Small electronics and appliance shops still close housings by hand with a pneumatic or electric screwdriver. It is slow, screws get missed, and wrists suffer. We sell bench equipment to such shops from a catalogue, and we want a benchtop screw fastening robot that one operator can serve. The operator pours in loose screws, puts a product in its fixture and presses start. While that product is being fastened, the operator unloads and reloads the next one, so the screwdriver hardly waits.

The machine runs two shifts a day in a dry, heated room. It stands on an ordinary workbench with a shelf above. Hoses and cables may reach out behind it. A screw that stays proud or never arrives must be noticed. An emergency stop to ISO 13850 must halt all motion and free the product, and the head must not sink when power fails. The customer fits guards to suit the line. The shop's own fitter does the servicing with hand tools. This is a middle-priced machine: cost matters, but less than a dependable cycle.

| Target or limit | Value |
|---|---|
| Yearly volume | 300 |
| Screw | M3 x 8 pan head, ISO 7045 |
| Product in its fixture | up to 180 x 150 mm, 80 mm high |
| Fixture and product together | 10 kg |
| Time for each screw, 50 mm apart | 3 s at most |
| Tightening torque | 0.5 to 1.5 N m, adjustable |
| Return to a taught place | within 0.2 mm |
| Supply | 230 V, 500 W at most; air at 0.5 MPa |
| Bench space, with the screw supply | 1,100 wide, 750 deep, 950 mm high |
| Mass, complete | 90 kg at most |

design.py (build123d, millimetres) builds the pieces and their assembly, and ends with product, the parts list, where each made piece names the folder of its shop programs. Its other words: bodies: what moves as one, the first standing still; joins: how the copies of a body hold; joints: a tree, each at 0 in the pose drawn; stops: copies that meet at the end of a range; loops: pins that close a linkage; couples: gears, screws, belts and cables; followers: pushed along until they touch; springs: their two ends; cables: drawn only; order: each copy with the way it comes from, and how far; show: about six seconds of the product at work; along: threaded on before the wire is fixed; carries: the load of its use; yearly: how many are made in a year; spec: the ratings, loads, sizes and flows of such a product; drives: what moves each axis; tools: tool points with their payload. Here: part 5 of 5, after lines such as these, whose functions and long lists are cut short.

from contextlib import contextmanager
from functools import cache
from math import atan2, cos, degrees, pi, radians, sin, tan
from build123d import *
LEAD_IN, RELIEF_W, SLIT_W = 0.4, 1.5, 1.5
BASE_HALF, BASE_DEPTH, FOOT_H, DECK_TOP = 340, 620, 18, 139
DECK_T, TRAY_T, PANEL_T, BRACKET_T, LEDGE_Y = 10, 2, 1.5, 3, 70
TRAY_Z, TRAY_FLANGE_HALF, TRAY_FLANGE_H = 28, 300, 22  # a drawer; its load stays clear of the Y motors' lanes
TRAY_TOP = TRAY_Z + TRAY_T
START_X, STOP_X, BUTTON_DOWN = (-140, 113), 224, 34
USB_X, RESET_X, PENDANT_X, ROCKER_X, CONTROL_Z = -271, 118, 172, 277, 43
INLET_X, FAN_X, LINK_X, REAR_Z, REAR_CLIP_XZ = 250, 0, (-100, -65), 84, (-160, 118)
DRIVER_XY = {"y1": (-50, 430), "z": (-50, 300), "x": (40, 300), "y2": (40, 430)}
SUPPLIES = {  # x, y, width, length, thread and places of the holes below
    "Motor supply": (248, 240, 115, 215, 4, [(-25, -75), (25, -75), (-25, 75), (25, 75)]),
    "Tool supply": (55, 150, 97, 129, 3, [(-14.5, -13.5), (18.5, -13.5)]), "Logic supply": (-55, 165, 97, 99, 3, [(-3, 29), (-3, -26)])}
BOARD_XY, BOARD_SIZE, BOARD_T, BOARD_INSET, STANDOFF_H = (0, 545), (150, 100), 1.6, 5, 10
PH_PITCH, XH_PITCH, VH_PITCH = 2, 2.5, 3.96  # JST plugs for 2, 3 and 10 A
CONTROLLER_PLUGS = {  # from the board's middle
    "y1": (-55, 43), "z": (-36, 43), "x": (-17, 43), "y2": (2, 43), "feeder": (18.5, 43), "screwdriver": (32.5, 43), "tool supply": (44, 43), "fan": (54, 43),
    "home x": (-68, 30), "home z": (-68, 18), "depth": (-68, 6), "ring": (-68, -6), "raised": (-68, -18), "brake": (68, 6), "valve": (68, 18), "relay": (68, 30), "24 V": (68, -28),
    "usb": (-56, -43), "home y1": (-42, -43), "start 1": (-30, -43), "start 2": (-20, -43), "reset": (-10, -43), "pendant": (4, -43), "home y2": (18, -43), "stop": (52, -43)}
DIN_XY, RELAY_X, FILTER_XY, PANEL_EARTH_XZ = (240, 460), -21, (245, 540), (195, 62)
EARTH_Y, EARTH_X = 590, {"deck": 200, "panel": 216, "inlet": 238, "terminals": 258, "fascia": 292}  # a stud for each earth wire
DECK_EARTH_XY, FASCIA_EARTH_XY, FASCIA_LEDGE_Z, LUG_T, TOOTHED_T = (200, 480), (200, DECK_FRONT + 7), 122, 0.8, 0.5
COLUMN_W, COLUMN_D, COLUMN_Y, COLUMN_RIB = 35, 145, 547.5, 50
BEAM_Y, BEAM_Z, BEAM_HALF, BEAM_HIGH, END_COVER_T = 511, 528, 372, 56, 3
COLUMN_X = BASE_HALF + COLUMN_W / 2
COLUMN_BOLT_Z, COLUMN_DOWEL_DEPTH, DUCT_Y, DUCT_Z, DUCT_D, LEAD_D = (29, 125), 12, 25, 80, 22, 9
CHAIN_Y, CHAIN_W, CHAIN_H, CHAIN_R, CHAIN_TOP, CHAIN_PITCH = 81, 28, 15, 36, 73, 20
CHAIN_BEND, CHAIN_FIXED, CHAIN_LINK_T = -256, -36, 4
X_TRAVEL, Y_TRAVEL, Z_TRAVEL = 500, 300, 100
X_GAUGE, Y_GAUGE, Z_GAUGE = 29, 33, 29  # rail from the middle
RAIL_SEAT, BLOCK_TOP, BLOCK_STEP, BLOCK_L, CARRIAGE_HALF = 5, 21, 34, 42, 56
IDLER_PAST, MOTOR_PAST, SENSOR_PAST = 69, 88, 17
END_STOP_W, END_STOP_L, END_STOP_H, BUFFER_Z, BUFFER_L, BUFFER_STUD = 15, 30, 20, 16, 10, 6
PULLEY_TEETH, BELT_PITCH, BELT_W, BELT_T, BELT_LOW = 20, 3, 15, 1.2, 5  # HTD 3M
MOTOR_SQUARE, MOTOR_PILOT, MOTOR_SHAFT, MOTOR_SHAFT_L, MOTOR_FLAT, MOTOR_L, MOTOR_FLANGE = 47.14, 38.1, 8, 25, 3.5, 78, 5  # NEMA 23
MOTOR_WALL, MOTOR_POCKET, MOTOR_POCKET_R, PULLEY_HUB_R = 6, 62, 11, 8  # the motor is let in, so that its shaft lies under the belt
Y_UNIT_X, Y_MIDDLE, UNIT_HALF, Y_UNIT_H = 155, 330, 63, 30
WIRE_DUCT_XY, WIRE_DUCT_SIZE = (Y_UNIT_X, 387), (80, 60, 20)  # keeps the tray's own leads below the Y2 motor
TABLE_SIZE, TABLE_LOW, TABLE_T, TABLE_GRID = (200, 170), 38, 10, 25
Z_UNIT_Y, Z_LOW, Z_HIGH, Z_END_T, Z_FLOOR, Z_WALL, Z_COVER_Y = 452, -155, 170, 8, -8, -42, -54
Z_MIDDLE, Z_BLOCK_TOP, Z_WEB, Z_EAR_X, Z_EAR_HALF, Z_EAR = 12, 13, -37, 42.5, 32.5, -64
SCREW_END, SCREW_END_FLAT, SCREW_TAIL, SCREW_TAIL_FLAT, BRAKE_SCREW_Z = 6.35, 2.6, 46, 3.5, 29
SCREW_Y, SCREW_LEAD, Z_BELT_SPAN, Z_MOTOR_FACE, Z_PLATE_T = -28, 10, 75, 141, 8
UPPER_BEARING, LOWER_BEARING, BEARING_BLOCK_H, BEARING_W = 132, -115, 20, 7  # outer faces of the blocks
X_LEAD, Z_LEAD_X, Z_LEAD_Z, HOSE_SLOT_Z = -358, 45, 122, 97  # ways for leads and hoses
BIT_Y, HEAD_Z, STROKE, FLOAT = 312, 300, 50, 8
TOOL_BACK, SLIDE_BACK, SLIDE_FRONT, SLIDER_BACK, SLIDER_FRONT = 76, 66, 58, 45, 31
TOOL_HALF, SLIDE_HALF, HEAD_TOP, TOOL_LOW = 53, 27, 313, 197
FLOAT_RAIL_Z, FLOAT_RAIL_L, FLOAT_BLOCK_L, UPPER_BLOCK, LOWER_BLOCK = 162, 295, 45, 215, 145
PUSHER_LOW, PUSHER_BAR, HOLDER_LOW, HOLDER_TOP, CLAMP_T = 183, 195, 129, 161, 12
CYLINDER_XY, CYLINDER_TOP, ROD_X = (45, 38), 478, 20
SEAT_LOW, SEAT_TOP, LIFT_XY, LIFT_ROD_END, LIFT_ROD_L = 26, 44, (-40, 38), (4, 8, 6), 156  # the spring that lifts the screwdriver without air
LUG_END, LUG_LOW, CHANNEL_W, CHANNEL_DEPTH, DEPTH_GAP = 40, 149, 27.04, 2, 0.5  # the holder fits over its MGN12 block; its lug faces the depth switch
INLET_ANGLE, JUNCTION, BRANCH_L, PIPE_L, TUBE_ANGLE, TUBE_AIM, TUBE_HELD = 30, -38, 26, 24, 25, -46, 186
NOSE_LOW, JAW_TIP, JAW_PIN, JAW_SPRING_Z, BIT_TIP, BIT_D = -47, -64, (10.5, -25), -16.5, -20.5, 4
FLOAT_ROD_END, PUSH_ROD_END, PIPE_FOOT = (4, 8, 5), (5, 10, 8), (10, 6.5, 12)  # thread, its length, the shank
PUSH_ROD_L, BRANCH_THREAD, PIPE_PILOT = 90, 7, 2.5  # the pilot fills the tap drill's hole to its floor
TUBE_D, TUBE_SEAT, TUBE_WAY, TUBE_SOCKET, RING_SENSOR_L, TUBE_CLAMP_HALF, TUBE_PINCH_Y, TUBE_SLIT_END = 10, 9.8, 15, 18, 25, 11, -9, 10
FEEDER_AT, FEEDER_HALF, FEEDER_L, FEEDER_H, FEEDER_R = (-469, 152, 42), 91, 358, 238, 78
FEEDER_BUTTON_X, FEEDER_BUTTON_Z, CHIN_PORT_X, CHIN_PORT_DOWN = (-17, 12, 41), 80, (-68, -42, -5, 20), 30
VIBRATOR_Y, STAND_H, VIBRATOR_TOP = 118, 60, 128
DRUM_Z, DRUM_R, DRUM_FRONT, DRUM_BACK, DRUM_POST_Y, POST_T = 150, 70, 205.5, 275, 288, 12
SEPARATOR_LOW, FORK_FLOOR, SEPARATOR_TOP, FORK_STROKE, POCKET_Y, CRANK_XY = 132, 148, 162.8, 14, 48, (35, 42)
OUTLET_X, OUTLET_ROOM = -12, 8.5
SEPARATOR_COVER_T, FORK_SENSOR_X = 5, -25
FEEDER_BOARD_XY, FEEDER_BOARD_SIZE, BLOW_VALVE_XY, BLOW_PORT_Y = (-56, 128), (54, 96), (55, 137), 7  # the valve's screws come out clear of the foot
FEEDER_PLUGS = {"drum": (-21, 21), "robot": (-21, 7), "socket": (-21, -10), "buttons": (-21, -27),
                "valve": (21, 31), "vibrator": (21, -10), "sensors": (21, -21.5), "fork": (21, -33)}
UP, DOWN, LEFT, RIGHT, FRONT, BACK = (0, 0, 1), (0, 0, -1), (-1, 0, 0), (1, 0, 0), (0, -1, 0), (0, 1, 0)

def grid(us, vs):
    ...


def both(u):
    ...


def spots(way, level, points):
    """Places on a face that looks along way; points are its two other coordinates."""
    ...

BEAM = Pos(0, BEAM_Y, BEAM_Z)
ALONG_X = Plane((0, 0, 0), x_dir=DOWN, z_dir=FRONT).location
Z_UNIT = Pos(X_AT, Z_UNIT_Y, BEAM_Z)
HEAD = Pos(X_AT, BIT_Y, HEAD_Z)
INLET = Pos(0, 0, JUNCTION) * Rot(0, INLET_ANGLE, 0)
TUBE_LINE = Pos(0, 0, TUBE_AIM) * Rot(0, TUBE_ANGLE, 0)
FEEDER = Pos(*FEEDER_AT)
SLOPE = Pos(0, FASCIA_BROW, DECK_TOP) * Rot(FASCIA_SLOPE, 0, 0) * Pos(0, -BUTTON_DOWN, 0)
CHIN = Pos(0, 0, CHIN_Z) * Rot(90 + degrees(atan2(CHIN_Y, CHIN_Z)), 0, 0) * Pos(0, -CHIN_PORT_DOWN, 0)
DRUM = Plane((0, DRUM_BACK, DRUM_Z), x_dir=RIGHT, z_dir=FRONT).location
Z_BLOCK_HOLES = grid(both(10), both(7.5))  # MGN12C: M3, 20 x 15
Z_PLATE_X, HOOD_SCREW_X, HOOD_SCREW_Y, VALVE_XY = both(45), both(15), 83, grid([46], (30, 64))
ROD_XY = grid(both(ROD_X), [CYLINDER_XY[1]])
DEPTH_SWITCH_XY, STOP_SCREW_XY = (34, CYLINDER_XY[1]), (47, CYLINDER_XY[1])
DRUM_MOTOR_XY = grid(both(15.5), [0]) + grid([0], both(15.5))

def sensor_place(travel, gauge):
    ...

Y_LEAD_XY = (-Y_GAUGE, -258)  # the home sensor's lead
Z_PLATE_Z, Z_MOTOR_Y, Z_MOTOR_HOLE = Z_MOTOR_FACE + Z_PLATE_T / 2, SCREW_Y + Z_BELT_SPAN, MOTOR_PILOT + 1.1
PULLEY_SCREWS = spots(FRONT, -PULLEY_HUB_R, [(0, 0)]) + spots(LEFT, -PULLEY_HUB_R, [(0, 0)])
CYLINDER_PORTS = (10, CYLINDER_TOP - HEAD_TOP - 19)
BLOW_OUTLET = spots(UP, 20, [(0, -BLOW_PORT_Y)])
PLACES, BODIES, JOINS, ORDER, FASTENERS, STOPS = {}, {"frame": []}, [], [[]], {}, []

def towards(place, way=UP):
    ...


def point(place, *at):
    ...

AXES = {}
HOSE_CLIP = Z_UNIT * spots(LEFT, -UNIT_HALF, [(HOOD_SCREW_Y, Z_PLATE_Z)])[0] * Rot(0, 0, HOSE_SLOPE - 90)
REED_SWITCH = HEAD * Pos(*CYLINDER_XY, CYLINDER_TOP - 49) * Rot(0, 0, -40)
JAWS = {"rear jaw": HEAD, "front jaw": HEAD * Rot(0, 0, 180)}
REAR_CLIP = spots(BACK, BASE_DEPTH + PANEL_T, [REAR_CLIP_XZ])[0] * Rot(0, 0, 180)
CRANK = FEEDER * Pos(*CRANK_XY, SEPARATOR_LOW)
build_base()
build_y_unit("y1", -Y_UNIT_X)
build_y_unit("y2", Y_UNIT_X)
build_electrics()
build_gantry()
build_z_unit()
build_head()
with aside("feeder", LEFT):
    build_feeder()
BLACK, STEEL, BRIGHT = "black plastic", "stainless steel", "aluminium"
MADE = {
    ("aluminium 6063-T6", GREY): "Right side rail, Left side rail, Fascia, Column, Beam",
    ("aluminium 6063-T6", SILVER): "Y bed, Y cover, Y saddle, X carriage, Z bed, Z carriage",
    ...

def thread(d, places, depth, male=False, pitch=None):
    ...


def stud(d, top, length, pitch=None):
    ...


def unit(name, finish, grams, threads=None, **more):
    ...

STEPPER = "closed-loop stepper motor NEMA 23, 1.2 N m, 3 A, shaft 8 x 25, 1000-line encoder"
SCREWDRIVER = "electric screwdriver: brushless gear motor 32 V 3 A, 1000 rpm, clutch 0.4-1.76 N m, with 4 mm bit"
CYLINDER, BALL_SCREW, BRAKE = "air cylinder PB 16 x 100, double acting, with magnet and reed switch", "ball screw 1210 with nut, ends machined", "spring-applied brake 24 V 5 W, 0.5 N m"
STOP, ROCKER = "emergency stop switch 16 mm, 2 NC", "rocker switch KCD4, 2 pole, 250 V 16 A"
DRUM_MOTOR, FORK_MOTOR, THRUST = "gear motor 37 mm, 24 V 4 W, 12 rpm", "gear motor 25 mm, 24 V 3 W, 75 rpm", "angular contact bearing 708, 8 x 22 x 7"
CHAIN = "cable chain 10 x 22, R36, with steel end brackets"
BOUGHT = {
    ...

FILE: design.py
    "Z rail": unit("linear guide MGN12C", "steel", 120), "Z guide block": unit("linear guide MGN12C", "steel", 34, thread(3, spots(UP, Z_BLOCK_TOP, Z_BLOCK_HOLES), 3.5)),
    "Float rail": unit("linear guide MGN12H", "steel", 192),
    "Small guide block": unit("linear guide MGN12H", "steel", 54, thread(3, spots(UP, Z_BLOCK_TOP, grid(both(10), both(10))), 3.5)),
    "Stepper motor": unit(STEPPER, "black paint", 880), "Stepper shaft": unit(STEPPER, "steel", 18),
    **{name: unit(f"timing pulley HTD 3M, 20 teeth, 15 wide, bore {bore}", BRIGHT, 12, thread(4, PULLEY_SCREWS, PULLEY_HUB_R - bore / 2))
       for name, bore in (("Pulley", MOTOR_SHAFT), ("Screw pulley", SCREW_END))},
    "Idler": unit("toothed idler pulley HTD 3M, 20 teeth, 15 wide, bored for two 685", BRIGHT, 8, material="aluminium 6061-T6"),
    "X belt": unit("timing belt HTD 1374-3M-15", "black rubber", 50, material="rubber"),
    "Y belt": unit("timing belt HTD 972-3M-15", "black rubber", 36, material="rubber"),
    "Z belt": unit("timing belt HTD 210-3M-15", "black rubber", 8, material="rubber"),
    "Ball screw": unit(BALL_SCREW, "steel", 200, stud(8, UPPER_BEARING + 10, 8, 1)), "Ball nut": unit(BALL_SCREW, "steel", 130),
    "Brake": unit(BRAKE, "blackened steel", 170), "Brake hub": unit(BRAKE, "steel", 18, thread(3, spots(FRONT, -8, [(0, BRAKE_SCREW_Z)]), 4)),
    "Buffer": unit("polyurethane buffer 10 x 10 with M4 stud", "black rubber", 2, stud(4, 0, BUFFER_STUD - 1)),
    "Home sensor": unit("slotted optical sensor 24 V, NPN", BLACK, 3),
    "Cable chain": unit(CHAIN, BLACK, 95), "Chain end": unit(CHAIN, BLACK, 3, thread(3, spots(DOWN, 0, grid([0], both(7))), CHAIN_LINK_T)),
    "Screwdriver shell": unit(SCREWDRIVER, "#74c4c8 plastic", 520), "Screwdriver nose": unit(SCREWDRIVER, BLACK, 160), "Screwdriver plug": unit(SCREWDRIVER, BLACK, 12),
    "Screwdriver nut": unit(SCREWDRIVER, "nickel", 8), "Screwdriver spindle": unit(SCREWDRIVER, "steel", 40), "Bit": unit(SCREWDRIVER, "steel", 11),
    "Air cylinder": unit(CYLINDER, STEEL, 100, stud(10, 0, 10) + thread(5, spots(RIGHT, 9, grid([0], CYLINDER_PORTS)), 5)),
    "Piston rod": unit(CYLINDER, STEEL, 28, stud(5, PUSHER_BAR + PUSH_ROD_L + 7 - HEAD_TOP, 15)),
    "Reed switch": unit(CYLINDER, BLACK, 2),
    "Speed controller": unit("elbow speed controller M5, 4 mm tube", "nickel", 9, stud(5, 0, 4)),
    "Depth switch": unit("inductive proximity sensor M8x1, 4 mm range, 24 V", STEEL, 10, stud(8, 0, 30, 1)),
    "Ring sensor": unit("inductive ring sensor 10 mm, 24 V", "#e4e4dc plastic", 35),
    "Solenoid valve": unit("solenoid valve 5/2, spring return, 24 V 2.5 W", BRIGHT, 90),
    "Blow valve": unit("solenoid valve 2/2, normally closed, 24 V 2.5 W", BRIGHT, 80, thread(5, BLOW_OUTLET, 5)),
    "Start button": unit("push button 19 mm, 24 V", STEEL, 18, stud(19, 0, 12, 1)), "Reset button": unit("push button 12 mm, 24 V", STEEL, 8, stud(12, 0, 12, 1)),
    "Feeder button": unit("push button 16 mm, 24 V", BLACK, 9, stud(16, 0, 12, 1)),
    "Stop switch": unit(STOP, "#f0a838 plastic", 20, stud(16, 0, 12, 1)), "Stop mushroom": unit(STOP, "#d02820 plastic", 8),
    **{f"{name} socket": unit(f"keyed panel socket GX16, {pins} pins", BLACK, 12, stud(16, 0, 12, 1))  # no plug fits another's socket
       for name, pins in (("Round", 8), ("Tool", 6), ("Feeder", 4), ("Trigger", 3))},
    "Air fitting": unit("bulkhead push-in fitting 6 mm", "nickel", 20, stud(14, 0, 12, 1)),
    "Air outlet": unit("self-sealing bulkhead push-in fitting 6 mm", "nickel", 22, stud(14, 0, 12, 1)),
    "Regulator": unit("air regulator 0.05-0.85 MPa, panel mount, with backflow", BLACK, 160, stud(30, 10, 10, 1)),
    "Gauge": unit("pressure gauge 40 mm, 1 MPa, panel mount", STEEL, 70, stud(40, 0, 12, 1)),
    "Mains switch": unit(ROCKER, BLACK, 14), "Mains rocker": unit(ROCKER, "#8a2030 plastic", 2),
    "USB socket": unit("snap-in USB socket", BLACK, 6), "Mains inlet": unit("mains inlet IEC C14 with fuse T4A", BLACK, 22),
    "Fan": unit("fan 60 x 15, 24 V 2 W", BLACK, 40),
    "Stepper driver": unit("closed-loop stepper driver 24-50 V, 5 A", "black paint", 280),
    **{name: unit(f"power supply 230 V to {rating}", BRIGHT, grams, thread(SUPPLIES[name][4], spots(DOWN, 0, SUPPLIES[name][5]), 5))
       for name, rating, grams in (("Motor supply", "36 V 350 W", 760), ("Tool supply", "32 V 100 W", 340), ("Logic supply", "24 V 75 W", 300))},
    "Mains filter": unit("mains filter 250 V 6 A", "tin", 120), "DIN rail": unit("DIN rail 35 x 7.5 x 100", "zinc steel", 33),
    "Stop relay": unit("contactor, coil 24 V 3 W, 3 NO 20 A at 48 V DC and 1 NC mirror contact", "#3a4a6a plastic", 225),
    "Wiring duct": unit("PVC wiring duct 60 x 20 x 80 with retaining fingers", "grey plastic", 21), "Terminal block": unit("DIN terminals, 5 x 2.5 mm2", "grey plastic", 45),
    "Base foot": unit("rubber machine foot 39 x 18 with M8 stud", "black rubber", 40, stud(8, 9, 9)),
    "Feeder foot": unit("rubber foot 35 x 42 with steel washer", "black rubber", 38),
    "Hole plug": unit("hole plug 11", "grey plastic", 1, material="LDPE"), "Hose clip": unit("hose saddle 20 x 10 with cable tie", "#d8d8d8 plastic", 2),
    "Lid knob": unit("thumb screw M4x8", BLACK, 3, stud(4, 0, 8)), "Grommet": unit("grommet 16 x 11", "black rubber", 1, material="rubber"),
    "Tube fitting": unit("feed tube fitting M10x1, push-in 10 mm, coned mouth", "nickel", 20, stud(10, 0, 7)), "Blow fitting": unit("push-in fitting M5, 4 mm tube", "nickel", 5, stud(5, 0, 4)),
    "Separator sensor": unit("optical sensor M5, 24 V", STEEL, 4, stud(5, 0, 5)),
    "Track brush": unit("flat nylon brush 12 x 4 with M4 stem", BLACK, 5, stud(4, 6.5, 20)),
    "Drum bush": unit("sintered bronze bush 12 x 16 x 9", "bronze", 6, material="sintered bronze"),
    "Drum motor": unit(DRUM_MOTOR, "steel", 180, thread(3, spots(UP, 0, DRUM_MOTOR_XY), 6)), "Drum motor shaft": unit(DRUM_MOTOR, "steel", 9),
    "Fork motor": unit(FORK_MOTOR, "steel", 85, thread(3, spots(UP, 0, grid(both(8.5), [0])), 6)), "Fork motor shaft": unit(FORK_MOTOR, "steel", 3),
    "Vibrator": unit("linear feeder vibrator 24 V 6 W", "blackened steel", 520, thread(4, spots(UP, VIBRATOR_TOP - PANEL_T - STAND_H, grid(both(10), [0])), 8)),
}
PIECES = {name: {"folder": name.lower().replace(" ", "_"), "material": material, "finish": finish} for (material, finish), names in MADE.items() for name in names.split(", ")}
PIECES["Float rod"]["threads"] = stud(4, -1.5, 6.5) + stud(4, PUSHER_BAR - HOLDER_TOP + 8, 6.5)
PIECES["Driver holder"]["threads"] = thread(4, spots(UP, HOLDER_TOP, ROD_XY) + spots(DOWN, HOLDER_LOW, ROD_XY), 10)
PIECES["Lift rod"]["threads"] = stud(4, -1.5, 6.5)
PIECES["Spring seat"]["threads"] = thread(4, spots(UP, SEAT_TOP, [LIFT_XY]), 10)
PIECES["Push rod"]["threads"] = stud(5, -1.5, 8.5) + thread(5, [Pos(0, 0, PUSH_ROD_L)], 10)
PIECES["Pusher"]["threads"] = thread(5, spots(UP, PUSHER_BAR, [CYLINDER_XY]), PUSHER_BAR - PUSHER_LOW)
PIECES["Inlet pipe"]["threads"] = stud(10, -RELIEF_W, PIPE_FOOT[1] - RELIEF_W)
PIECES["Nose body"]["threads"] = thread(10, [INLET * Pos(0, 0, BRANCH_L)], BRANCH_THREAD)


def joint(name, kind, on, moves, place, way=UP, limits=None):
    return {"name": name, "type": kind, "on": on, "moves": moves, "at": point(place), "axis": towards(place, way), **({"range": limits} if limits else {})}


BELT_AXES, Z = {name: AXES[name] for name in ("x", "y1", "y2")}, AXES["z"]
JOINTS, COUPLES = [], []
for name, axis in BELT_AXES.items():
    JOINTS += [joint(name, "slide", "frame", f"{name} carriage", axis["slide"] * Pos(0, 0, 12), BACK, axis["range"]),
               joint(f"{name} motor", "hinge", "frame", f"{name} rotor", axis["drive"]), joint(f"{name} idler", "hinge", "frame", f"{name} idler", axis["idler"])]
    COUPLES += [{"follows": f"{name} motor", "drive": name, "ratio": 360 / (PULLEY_TEETH * BELT_PITCH), "between": [axis["pulley"], axis["jaw"]], "belt": axis["belt"]},
                {"follows": f"{name} idler", "drive": f"{name} motor", "between": [axis["wheel"], axis["pulley"]], "belt": axis["belt"]}]
JOINTS += [
    joint("z", "slide", "x carriage", "z carriage", Z["slide"] * Pos(0, SCREW_Y, 0), UP, Z["range"]),
    joint("z screw", "hinge", "x carriage", "z screw", Z["idler"]), joint("z motor", "hinge", "x carriage", "z rotor", Z["drive"]),
    joint("stroke", "slide", "z carriage", "pusher", HEAD * Pos(0, SLIDER_BACK + 7, UPPER_BLOCK), UP, [-STROKE, 0]),
    joint("float", "slide", "pusher", "driver", HEAD * Pos(0, CYLINDER_XY[1], PUSHER_LOW), UP, [0, FLOAT]),
    joint("spindle", "hinge", "driver", "spindle", HEAD * Pos(0, 0, 100)),
    *[joint(name, "hinge", "z carriage", name, side * Pos(0, *JAW_PIN), RIGHT, [0, 4.7]) for name, side in JAWS.items()],
    joint("drum", "hinge", "frame", "drum", FEEDER * DRUM), joint("crank", "hinge", "frame", "crank", CRANK),
    joint("fork", "slide", "frame", "fork", FEEDER * Pos(0, POCKET_Y, FORK_FLOOR), RIGHT, [-FORK_STROKE, 0]),
]
COUPLES += [{"follows": "z screw", "drive": "z", "ratio": -360 / SCREW_LEAD, "between": ["Ball screw-1", "Ball nut-1"], "unit": True},
            {"follows": "z motor", "drive": "z screw", "between": [Z["pulley"], Z["wheel"]], "belt": Z["belt"]}]

# ---------------------------------------------------------------- cables and hoses
RUBBER, RED, GREY_PVC, HOSE, EARTH = "black rubber", "#b02820 plastic", "grey plastic", "#ecebe6 plastic", "#9ab82a plastic"
CABLES = []


def cable(d, finish, *way, r=None):
    """Points lie on the body last named; a corner is rounded to its own radius, to r, or to 3.2 diameters."""
    body, stations = "frame", []
    for item in way:
        if isinstance(item, str):
            body = item
        else:
            stations.append((body, Vector(*item[:3]), item[3] if len(item) > 3 else r or 3.2 * d))
    legs = [b[1] - a[1] for a, b in zip(stations, stations[1:])]
    wanted = [0] + [s[2] * tan(radians(a.get_angle(b)) / 2) for s, a, b in zip(stations[1:], legs, legs[1:])] + [0]
    room = [leg.length / max(a + b, leg.length) for leg, a, b in zip(legs, wanted, wanted[1:])]
    cut = [w * min(a, b) for w, a, b in zip(wanted, [1] + room, room + [1])]
    through = []
    for k, leg in enumerate(legs):
        along = leg.normalized()
        ends = [(stations[k][0], stations[k][1] + along * cut[k]), (stations[k + 1][0], stations[k + 1][1] - along * cut[k + 1])]
        if leg.length - cut[k] - cut[k + 1] < 1:
            ends = ends[1:] if k else ends[:1]
        through += [[name, [round(v, 2) for v in at], [round(v, 4) for v in along]] for name, at in ends]
    CABLES.append({"d": d, "finish": finish, "through": through})


def pair(*way):
    """A red and a black lead side by side."""
    for finish, shift in ((RED, 0.55), (RUBBER, -0.55)):
        cable(1.5, finish, *[at if isinstance(at, str) else [v + shift for v in at[:3]] + list(at[3:]) for at in way], r=9)


def rise(at, z):
    return [at, (at[0], at[1], z)]


def drop(at, z):
    return rise(at, z)[::-1]


def local(frame, *points):
    return [point(frame, *at) for at in points]


def plug(name):
    return point(Pos(*BOARD_XY, TRAY_Z + STANDOFF_H + BOARD_T), *CONTROLLER_PLUGS[name], 0)


def driver(axis, y):
    """y: -38 power, -20 motor, 4 encoder, 33 signals."""
    return point(Pos(*DRIVER_XY[axis], TRAY_TOP), 32, y, 22)


def supply(name, x):
    at, y, _, length, *_ = SUPPLIES[f"{name} supply"]
    return (at + x, y + length / 2 - 7, TRAY_TOP + 16)


def up_column(side, a, b):
    return [(side * (270 + a), COLUMN_Y + DUCT_Y - a, DUCT_Z + b), (side * (COLUMN_X + 2 - b), COLUMN_Y + DUCT_Y - a, DUCT_Z + b)]


def by_chain(start, a, b):
    """From the tray up the left column and through the chain; a and b place a cable in the bundle."""
    y, low, bend = CHAIN_Y - a, CHAIN_TOP - 2 * CHAIN_R + b, CHAIN_BEND - CHAIN_R + b
    duct = up_column(-1, a, b)
    turn = [(*at, CHAIN_R - b) for at in local(BEAM, (bend, y, low), (bend, y, CHAIN_TOP - b))]
    return [*rise(start, DUCT_Z + b), (-110, 480 - a, DUCT_Z + b), (duct[0][0], 480 - a, DUCT_Z + b), duct[0], *rise(duct[1], BEAM_Z - 36 - b),
            *local(BEAM, (-332, y, -36 - b), (15 + b, y, -36 - b), (15 + b, y, low)), *turn, "x carriage"]


def from_chain(start, a, b, x, *points):
    return [*by_chain(start, a, b), *local(Z_UNIT, (x, BEAM_Y + CHAIN_Y - Z_UNIT_Y - a, CHAIN_TOP - b), *points)]


def by_duct(start, z, across, end):
    """From the DIN rail at height z, down through the wiring duct, and up again."""
    (x, y), reach, low = WIRE_DUCT_XY, WIRE_DUCT_SIZE[0] / 2 + 20, TRAY_TOP + WIRE_DUCT_SIZE[2] / 2
    return [*rise(start, z), *drop((x + reach, y + across, low), z), *rise((x - reach, y + across, low), z), *drop(end, z)]


def wire_power():
    din, mains = Pos(*DIN_XY, TRAY_TOP), Pos(*FILTER_XY, TRAY_TOP + 29)
    inlet_y = BASE_DEPTH + PANEL_T - 26
    for x, end in ((ROCKER_X + 6, [(ROCKER_X + 6, 540, REAR_Z), (INLET_X + 14, 570, REAR_Z), (INLET_X + 14, inlet_y, REAR_Z)]),
                   (ROCKER_X - 3, [(ROCKER_X - 3, 500, REAR_Z), *drop(point(mains, 15, 12, 0), REAR_Z)])):
        cable(5, RUBBER, (x, 26, CONTROL_Z), (x, 41, CONTROL_Z), (x, 41, REAR_Z), *end, r=15)
    cable(5, RUBBER, *rise(point(mains, 0, -14, 0), 94), *drop(point(din, 17, 8, 42), 94))
    for k, name in enumerate(("Logic", "Tool")):
        cable(6, RUBBER, *by_duct(point(din, 8 + 9 * k, -7, 42), 110 - 7 * k, -17 - 7 * k, supply(name, 30)))
    cable(6, RUBBER, *rise(point(din, 26, -7, 42), 96), *drop(supply("Motor", 30), 96))
    barrel = TOOTHED_T + 1.75
    lug = {name: (x, EARTH_Y - 13, TRAY_TOP + barrel) for name, x in EARTH_X.items()}
    cable(2.5, EARTH, (EARTH_X["inlet"], inlet_y, REAR_Z), *drop(lug["inlet"], REAR_Z))
    x, z = PANEL_EARTH_XZ
    cable(2.5, EARTH, (x + 13, BASE_DEPTH - barrel, z), *drop(lug["panel"], z))
    cable(2.5, EARTH, *rise(lug["terminals"], 102), *drop(point(din, 6, 8, 42), 102))
    for name, (x, y), level, z in (("deck", DECK_EARTH_XY, DECK_TOP - DECK_T, 108), ("fascia", FASCIA_EARTH_XY, FASCIA_LEDGE_Z, 98)):
        cable(2.5, EARTH, *rise(lug[name], z), (EARTH_X[name], y + 40, z), *drop((x + 13, y, level - barrel), z))
    cable(5, RUBBER, *rise(supply("Motor", -10), 90), *drop(point(din, RELAY_X + 18, -22, 42), 90))
    cable(5, RUBBER, *by_duct(point(din, RELAY_X + 11, -22, 42), 94, -10, supply("Tool", -25)))
    for k, axis in enumerate(("y2", "y1", "z", "x")):
        cable(4, RUBBER, *by_duct(point(din, RELAY_X - 12 + 5 * k, -22, 42), 86, 14 - 6 * k, driver(axis, -38)))
    for name, x, z, across in (("tool supply", 8, 118, 19), ("relay", -2, 113, 24)):
        cable(4, RUBBER, *by_duct(point(din, RELAY_X + x, 22, 42), z, across, plug(name)))
    cable(4, RUBBER, *rise(supply("Logic", -25), 68), *drop(plug("24 V"), 68))


def wire_controls():
    for name, x, depth, y in (("start 1", START_X[0], 30, 80), ("start 2", START_X[1], 30, 85), ("stop", STOP_X - 3, 34, 90), ("stop", STOP_X + 3, 34, 94)):
        knee = point(SLOPE, x, 0, -48)
        pair(point(SLOPE, x, 0, -depth), knee, (x, y, knee[2]), (plug(name)[0], y, knee[2]), *drop(plug(name), knee[2]))
    for name, x, depth, y in (("reset", RESET_X, 22, 95), ("pendant", PENDANT_X, 16, 100), ("usb", USB_X, 24, 80)):
        cable(4, GREY_PVC, (x, depth, CONTROL_Z), (x, 38, CONTROL_Z), (x, 38, 72), (x, y, 72), (plug(name)[0], y + 30, 72), *drop(plug(name), 72))
    fan = point(Pos(*plug("fan")), -XH_PITCH / 2, 0, 0)  # pins 1 and 2 of three
    runs = [[(x, BASE_DEPTH - 15, REAR_Z), (x, y, REAR_Z), (end[0], y, REAR_Z), *drop(end, REAR_Z)]
            for end, x, y in zip((fan, plug("screwdriver"), plug("feeder")), (FAN_X, *LINK_X), (565, 545, 552))]
    pair(*runs[0])
    for run in runs[1:]:
        cable(5, GREY_PVC, *run)


def home_lead(frame, travel, gauge, hole):
    return [point(frame * sensor_place(travel, gauge), -4.5, -4, 11), point(frame, -gauge, hole, RAIL_SEAT + 11)]

def wire_axes():
    for axis in AXES:
        start, end = plug(axis), driver(axis, 33)
        cable(4, GREY_PVC, *rise(start, 90), (start[0], 520, 90), *drop(end, 90))
    for axis, x in (("y1", -Y_UNIT_X), ("y2", Y_UNIT_X)):
        y = Y_MIDDLE + Y_TRAVEL / 2 + MOTOR_PAST
        cable(5, RUBBER, *rise(driver(axis, -20), 100), (x, 500, 100), (x, y - 28.5, 100))
        cable(4, GREY_PVC, *rise(driver(axis, 4), 70), (x, 500, 70), (x, y - 22, 70))
        lead = home_lead(Pos(x, Y_MIDDLE, DECK_TOP), Y_TRAVEL, Y_GAUGE, Y_LEAD_XY[1])
        cable(3, GREY_PVC, lead[0], *rise(lead[1], 112), *drop(plug(f"home {axis}"), 112))
    for d, finish, y, a, b, end in ((5, RUBBER, -20, 3, 3, (354, 569, BEAM_Z - 28.5)), (4, GREY_PVC, 4, -4, 0, (347, 586, BEAM_Z - 22))):
        duct = up_column(1, a, b)
        cable(d, finish, *rise(driver("x", y), 117), (200, 520, 117), duct[0], *rise(duct[1], BEAM_Z - 45), end)
    lead, duct = home_lead(BEAM * ALONG_X, X_TRAVEL, X_GAUGE, X_LEAD), up_column(-1, 0, 7)
    cable(3, GREY_PVC, *lead, *drop(duct[1], lead[1][2]), duct[0], (duct[0][0], 500, duct[0][2]), (-110, 500, duct[0][2]), *drop(plug("home x"), duct[0][2]))
    cable(5, RUBBER, *from_chain(driver("z", -20), -5, -2.2, 48, (48, 100, 73), (48, 60, 73), (48, 38, 88), (28.5, 38, 88)))
    cable(4, GREY_PVC, *from_chain(driver("z", 4), 0.5, -2.2, 37, (37, Z_MOTOR_Y, 74), (22, Z_MOTOR_Y, 74)))
    pair(*from_chain(plug("brake"), 5, -2.2, 42, (42, 12, 74), (Z_LEAD_X, 12, Z_LEAD_Z), (Z_LEAD_X, -15, Z_LEAD_Z), (49, -15, 90), (49, -15, LOWER_BEARING - 15), (19.6, SCREW_Y, LOWER_BEARING - 15)))
    cable(3, GREY_PVC, *from_chain(plug("home z"), 5.4, 2.8, 28, (28, 108, 70), (-Z_LEAD_X, 108, 70), (-Z_LEAD_X, 14, 70), (-Z_LEAD_X, 14, Z_LEAD_Z), (-Z_LEAD_X, -20, Z_LEAD_Z), (-36, -20, 116)))
    pair(*from_chain(plug("valve"), 1.8, 2.8, 53, (53, 80, 70), (50, 80, 119)))
    over = [(74, 60, 85), (72, -35, 190), "z carriage"]
    cable(3, RUBBER, *from_chain(plug("depth"), -1.8, 2.8, 72, over[0]), (*point(Z_UNIT, *over[1]), 45), over[2],
          *local(HEAD, (82, 30, 310), (58, 62, 57), (*DEPTH_SWITCH_XY, 57), (*DEPTH_SWITCH_XY, LUG_LOW - STROKE - DEPTH_GAP - 30)))
    cable(3, RUBBER, *from_chain(plug("ring"), -5.4, 2.8, 77, (78, 60, 80)), (*point(Z_UNIT, 76, -35, 180), 45), over[2],
          point(HEAD, 86, 32, 305), *local(HEAD * TUBE_LINE, (4, 48, TUBE_HELD + 16), (4, 24, TUBE_HELD + 16)))
    cable(2.5, RUBBER, *from_chain(plug("raised"), 8, 0, 68, (69, 60, 82)), (*point(Z_UNIT, 68, -35, 172), 45), over[2], *local(REED_SWITCH, (0, 11.3, -85), (0, 11.3, 0)))


def to_clip(across, a, z, r):
    """From height z up through the clip on the rear panel, in a free bow that X draws on, and through the clip on the motor hood."""
    rear = [(*point(REAR_CLIP, across, z - REAR_CLIP_XZ[1], 7), r), (*point(REAR_CLIP, across, 50, 7), 100)]
    return [*rear, (-130 - a, 820 + a, 380, 200), "x carriage", (-205, 678 + a, 615 + a, 70), (*point(HOSE_CLIP, across, 45, 7), 120), (*point(HOSE_CLIP, across, -75, 7), 120)]


def from_chin(x, a, run_x, run_z, y):
    """Out through a grommet, back under the feeder's edge and to behind the column."""
    return [*local(FEEDER * CHIN, (x + a, 0, -34), (x + a, 0, 48)), (run_x, 175, run_z - 12, 45), (run_x, 235, run_z), (run_x, y, run_z)]


def feeder_plug(name):
    return point(Pos(*FEEDER_BOARD_XY, STANDOFF_H + BOARD_T), *FEEDER_PLUGS[name], 0)


def wire_feeder():
    def lead(name, z, *points, d=None):
        way = local(FEEDER, *rise(feeder_plug(name), z), *points)
        cable(d, GREY_PVC, *way) if d else pair(*way)

    lead("drum", 50, (-81, 185, 50), (-81, 230, 50), (-45, 345, DRUM_Z), (-17, 345, DRUM_Z))
    lead("fork", 66, (-45, 36, 66), (*CRANK_XY, 66), (*CRANK_XY, SEPARATOR_LOW - 52))
    lead("vibrator", 92, (-13, VIBRATOR_Y, 92))
    lead("valve", 42, (-25, 180, 42), *drop((BLOW_VALVE_XY[0], BLOW_VALVE_XY[1] + 36, 23.5), 42))
    for x in (0, FORK_SENSOR_X):
        lead("sensors", 198, (x, POCKET_Y, 198), (x, POCKET_Y, SEPARATOR_TOP + SEPARATOR_COVER_T + 14), d=3)
    lead("socket", 55, *local(CHIN, (CHIN_PORT_X[0], 0, -30), (CHIN_PORT_X[0], 0, -16)), d=4)
    for x in FEEDER_BUTTON_X:
        lead("buttons", 58, (-50, 31, 58), (x, 31, 58), (x, 31, FEEDER_BUTTON_Z - 4), (x, 22, FEEDER_BUTTON_Z - 4))
    outside = BASE_DEPTH + PANEL_T + 11
    cable(5, RUBBER, *local(FEEDER, *rise(feeder_plug("robot"), 50), (-45, 50, 50)), *from_chin(CHIN_PORT_X[3], -2.5, -387, 25, 690), (LINK_X[1], 690, REAR_Z), (LINK_X[1], outside, REAR_Z), r=20)
    cable(6, RUBBER, (LINK_X[0], outside, REAR_Z), (LINK_X[0], 670, REAR_Z, 24), (-135, 670, 40, 24), *to_clip(10.7, 0, 40, 24), (-125, 368, 752, 70),
          "driver", *local(HEAD, (0, 0, 418), (0, 0, 385)), r=36)


def lay_hoses():
    x, y = BLOW_VALVE_XY
    port = PANEL_T + 28
    cable(6, HOSE, *local(FEEDER, (0, FEEDER_L - 16, 35), (0, 321, 35), (0, 321, 76), (35, 321, 76)))
    cable(4, HOSE, *local(FEEDER, (55, 319, 90), (55, 319, 150), (55, FEEDER_L - 25, 150)))
    cable(4, HOSE, *local(FEEDER, (62, 314.5, 64), (62, 290, 64), (81, 250, 64), (81, 170, 64), *drop((x, y + BLOW_PORT_Y, port), 64)))
    cable(4, HOSE, *local(FEEDER, (x - 17, y - BLOW_PORT_Y, port + 1), *rise((x - 32, y - BLOW_PORT_Y, port + 1), 205), *drop((OUTLET_X, POCKET_Y, SEPARATOR_TOP + SEPARATOR_COVER_T + 5), 205)))
    cable(4, HOSE, *local(FEEDER, (55, 314.5, 52), (55, 300, 52), (81, 250, 50), (81, 172, 50), (-24, 172, 50), (-24, 110, 50), (CHIN_PORT_X[1], 80, 56), *local(CHIN, (CHIN_PORT_X[1], 0, -31), (CHIN_PORT_X[1], 0, -16))))
    valve = [local(Z_UNIT, (VALVE_XY[0][0], Z_MOTOR_Y + b, Z_MOTOR_FACE - 28), (VALVE_XY[0][0], Z_MOTOR_Y + b, HOSE_SLOT_Z), (88 + b, Z_MOTOR_Y + b, HOSE_SLOT_Z)) for b in (-8.5, 0, 8.5)]
    cable(4, HOSE, *local(FEEDER, (48, 314.5, 57), (48, 305, 57), (81, 250, 57), (81, 50, 57)), *from_chin(CHIN_PORT_X[3], 2.5, -381, 25, 655), *to_clip(15.8, 6, 25, 60),
          (*point(Z_UNIT, -60, -25, 191), 30), (*point(Z_UNIT, 88, -10, 184), 25), (*point(Z_UNIT, 88, Z_MOTOR_Y, 135), 25), *valve[1][::-1])
    low, high = CYLINDER_PORTS
    for run, arch, end in zip(valve[::2], (170, 180), ([(18, 45, low), (18, 17, low)], [(24, 60, 25), (24, 31, 25), (18, 31, high), (18, 17, high)])):
        cable(4, HOSE, *run, (*point(Z_UNIT, 80, 0, arch), 30), "z carriage", *local(HEAD * Pos(*CYLINDER_XY, HEAD_TOP), *end))
    cable(TUBE_D, HOSE, *local(FEEDER, *rise((OUTLET_X, POCKET_Y, SEPARATOR_LOW - 6), 100)), *from_chin(CHIN_PORT_X[2], 0, -384, 35, 675), *to_clip(23, 14, 35, 70),
          (-110, 385, 778, 80), "z carriage", (-25, 372, 668, 200), (*point(HEAD * TUBE_LINE, 0, 0, 310), 90), (*point(HEAD * TUBE_LINE, 0, 0, TUBE_HELD - 30), 300),
          (*point(HEAD * INLET, 0, 0, BRANCH_L + PIPE_L + 20), 300), point(HEAD * INLET, 0, 0, BRANCH_L + PIPE_L - TUBE_SOCKET), r=45)


# Rails
#   230 V 4 A: fused inlet, rocker (both poles), filter, terminals, the three supplies; earth from the inlet to its own stud in the tray, and from four more to rear panel, deck, fascia and terminals
#   36 V 9.7 A: motor supply, stop relay, the four drivers (3 A each at most)
#   32 V 3.1 A: tool supply, stop relay, controller board, rear socket, screwdriver (its start and clutch signals in the same cable)
#   24 V 3.2 A: logic supply, controller board, and behind the stop button, by the feeder socket, the feeder board; each board makes its own 5 V
# Loads and inputs; each has a pair of leads, or one cable with all its cores, to the keyed plug of its name
#   X, Y1, Y2 and Z motors and their encoders: one driver each, stepped by the controller; X by the right column, Z by the left and the chain
#   Z brake, stroke valve: MOSFET outputs, by the chain; fan: 24 V
#   stop button: one contact feeds the stop relay's coil, brake, stroke valve and feeder; the other is an input. Pressed, it cuts 36 V and 32 V,
#     sets the brake, stops the feeder, and the valve's spring sends the bit up
#   reset button: pulls the stop relay in, which then holds itself by its third contact; its mirror contact is an input that tells a welded pole
#   home sensors, depth switch, ring sensor and start buttons: inputs with pull-ups; likewise the reed switch, without which X, Y and the blow wait
#   feeder: drum motor, fork motor, vibrator and blow valve on MOSFET outputs; pocket and fork sensors and three buttons on inputs
# Leads that leave the tray have 300 of spare length, so that it draws out to the rear; they are drawn taut
# Air, 0.5 MPa: hand valve in the supply hose (in the box), feeder's rear fitting, regulator and gauge; from there blow valve and its throttle, stroke valve and cylinder, and the shut outlet in the chin
wire_power()
wire_controls()
wire_axes()
wire_feeder()
lay_hoses()


def fasten(turns):
    """Down, drive the screw, and up again while the feeder sends the next."""
    return [{"move": {"z": -30}, "seconds": 0.4}, {"move": {"stroke": -STROKE, "spindle": -3600 * turns}, "seconds": 0.8},
            {"move": {"stroke": 0, "z": 30, "crank": 360 * turns, "drum": 60 * turns}, "seconds": 0.9}]


product = {
    "name": "Benchtop screw fastening robot",
    "yearly": 300,
    "pieces": {**PIECES, **BOUGHT},
    "bodies": BODIES,
    "joins": JOINS,
    "joints": JOINTS,
    "stops": STOPS,
    "couples": COUPLES,
    "loops": [{"between": ["fork", "crank"], "type": "slot", "at": point(CRANK, FORK_STROKE / 2, 0, 21), "axis": UP, "along": BACK}],
    "followers": [{"joint": name, "between": [f"Jaw-{k}", "Bit-1"], "toward": -1} for k, name in enumerate(JAWS, 1)],
    "springs": [{"copy": "Lift spring-1", "from": ["z carriage", point(HEAD, *LIFT_XY, SEAT_TOP)], "to": ["pusher", point(HEAD, *LIFT_XY, PUSHER_LOW)]},
                *[{"copy": f"Float spring-{k}", "from": ["driver", point(HEAD, *at, HOLDER_TOP)], "to": ["pusher", point(HEAD, *at, PUSHER_LOW)]} for k, at in enumerate(ROD_XY, 1)],
                *[{"copy": f"Jaw spring-{k}", "from": ["z carriage", point(side, 0, 5, JAW_SPRING_Z)], "to": [name, point(side, 0, 11, JAW_SPRING_Z)]} for k, (name, side) in enumerate(JAWS.items(), 1)]],
    # 0.8 N m at 600 rpm and 1.2 N m at rest on a pitch radius of 9.55; Z: 0.3 N m at 1800 rpm on a lead of 10
    "drives": [*[{"joint": name, "by": axis["motor"], "rated": 84, "peak": 125, "speed": 600} for name, axis in BELT_AXES.items()],
               {"joint": "z", "by": Z["motor"], "rated": 170, "peak": 670, "speed": 300, "brake": True},
               {"joint": "stroke", "by": ["Air cylinder-1", "Piston rod-1"], "rated": 90, "peak": 100, "speed": 300},
               {"joint": "spindle", "by": ["Screwdriver nose-1", "Screwdriver spindle-1"], "rated": 1.2, "peak": 1.76, "speed": 6000},
               {"joint": "drum", "by": ["Drum motor-1", "Drum motor shaft-1"], "rated": 1, "peak": 2.5, "speed": 72},
               {"joint": "crank", "by": ["Fork motor-1", "Fork motor shaft-1"], "rated": 0.15, "peak": 0.5, "speed": 450}],
    "tools": [{"on": "Bit-1", "at": point(HEAD, 0, 0, BIT_TIP), "payload_kg": 0.01},  # the screw; the screwdriver is part of the robot
              *[{"on": f"Table-{k}", "at": point(BELT_AXES[f"y{k}"]["slide"], 0, 0, TABLE_LOW + TABLE_T), "payload_kg": 10} for k in (1, 2)]],
    "carries": [{"on": [f"Table-{k}"], "newtons": 150} for k in (1, 2)],  # 10 kg and the bit's thrust
    "cables": CABLES,
    "order": ORDER[0],
    "show": [{"move": {"x": -90, "y1": 50, "y2": -130, "z": 30}, "seconds": 0.8}, *fasten(1),
             {"move": {"x": 290, "y1": -130, "y2": 50}, "seconds": 1.1}, *fasten(2),
             {"move": {"x": 0, "y1": 0, "y2": 0, "z": 0}, "seconds": 1}],
    "spec": {"grams": 68000, "volts": 230, "watts": 500,
             "flows": [{"of": "air", "bar": 1, "in": point(HEAD * INLET, 0, 0, BRANCH_L + PIPE_L - 2), "out": point(HEAD, 0, 0, NOSE_LOW + 1), "bore": 6}]},
}
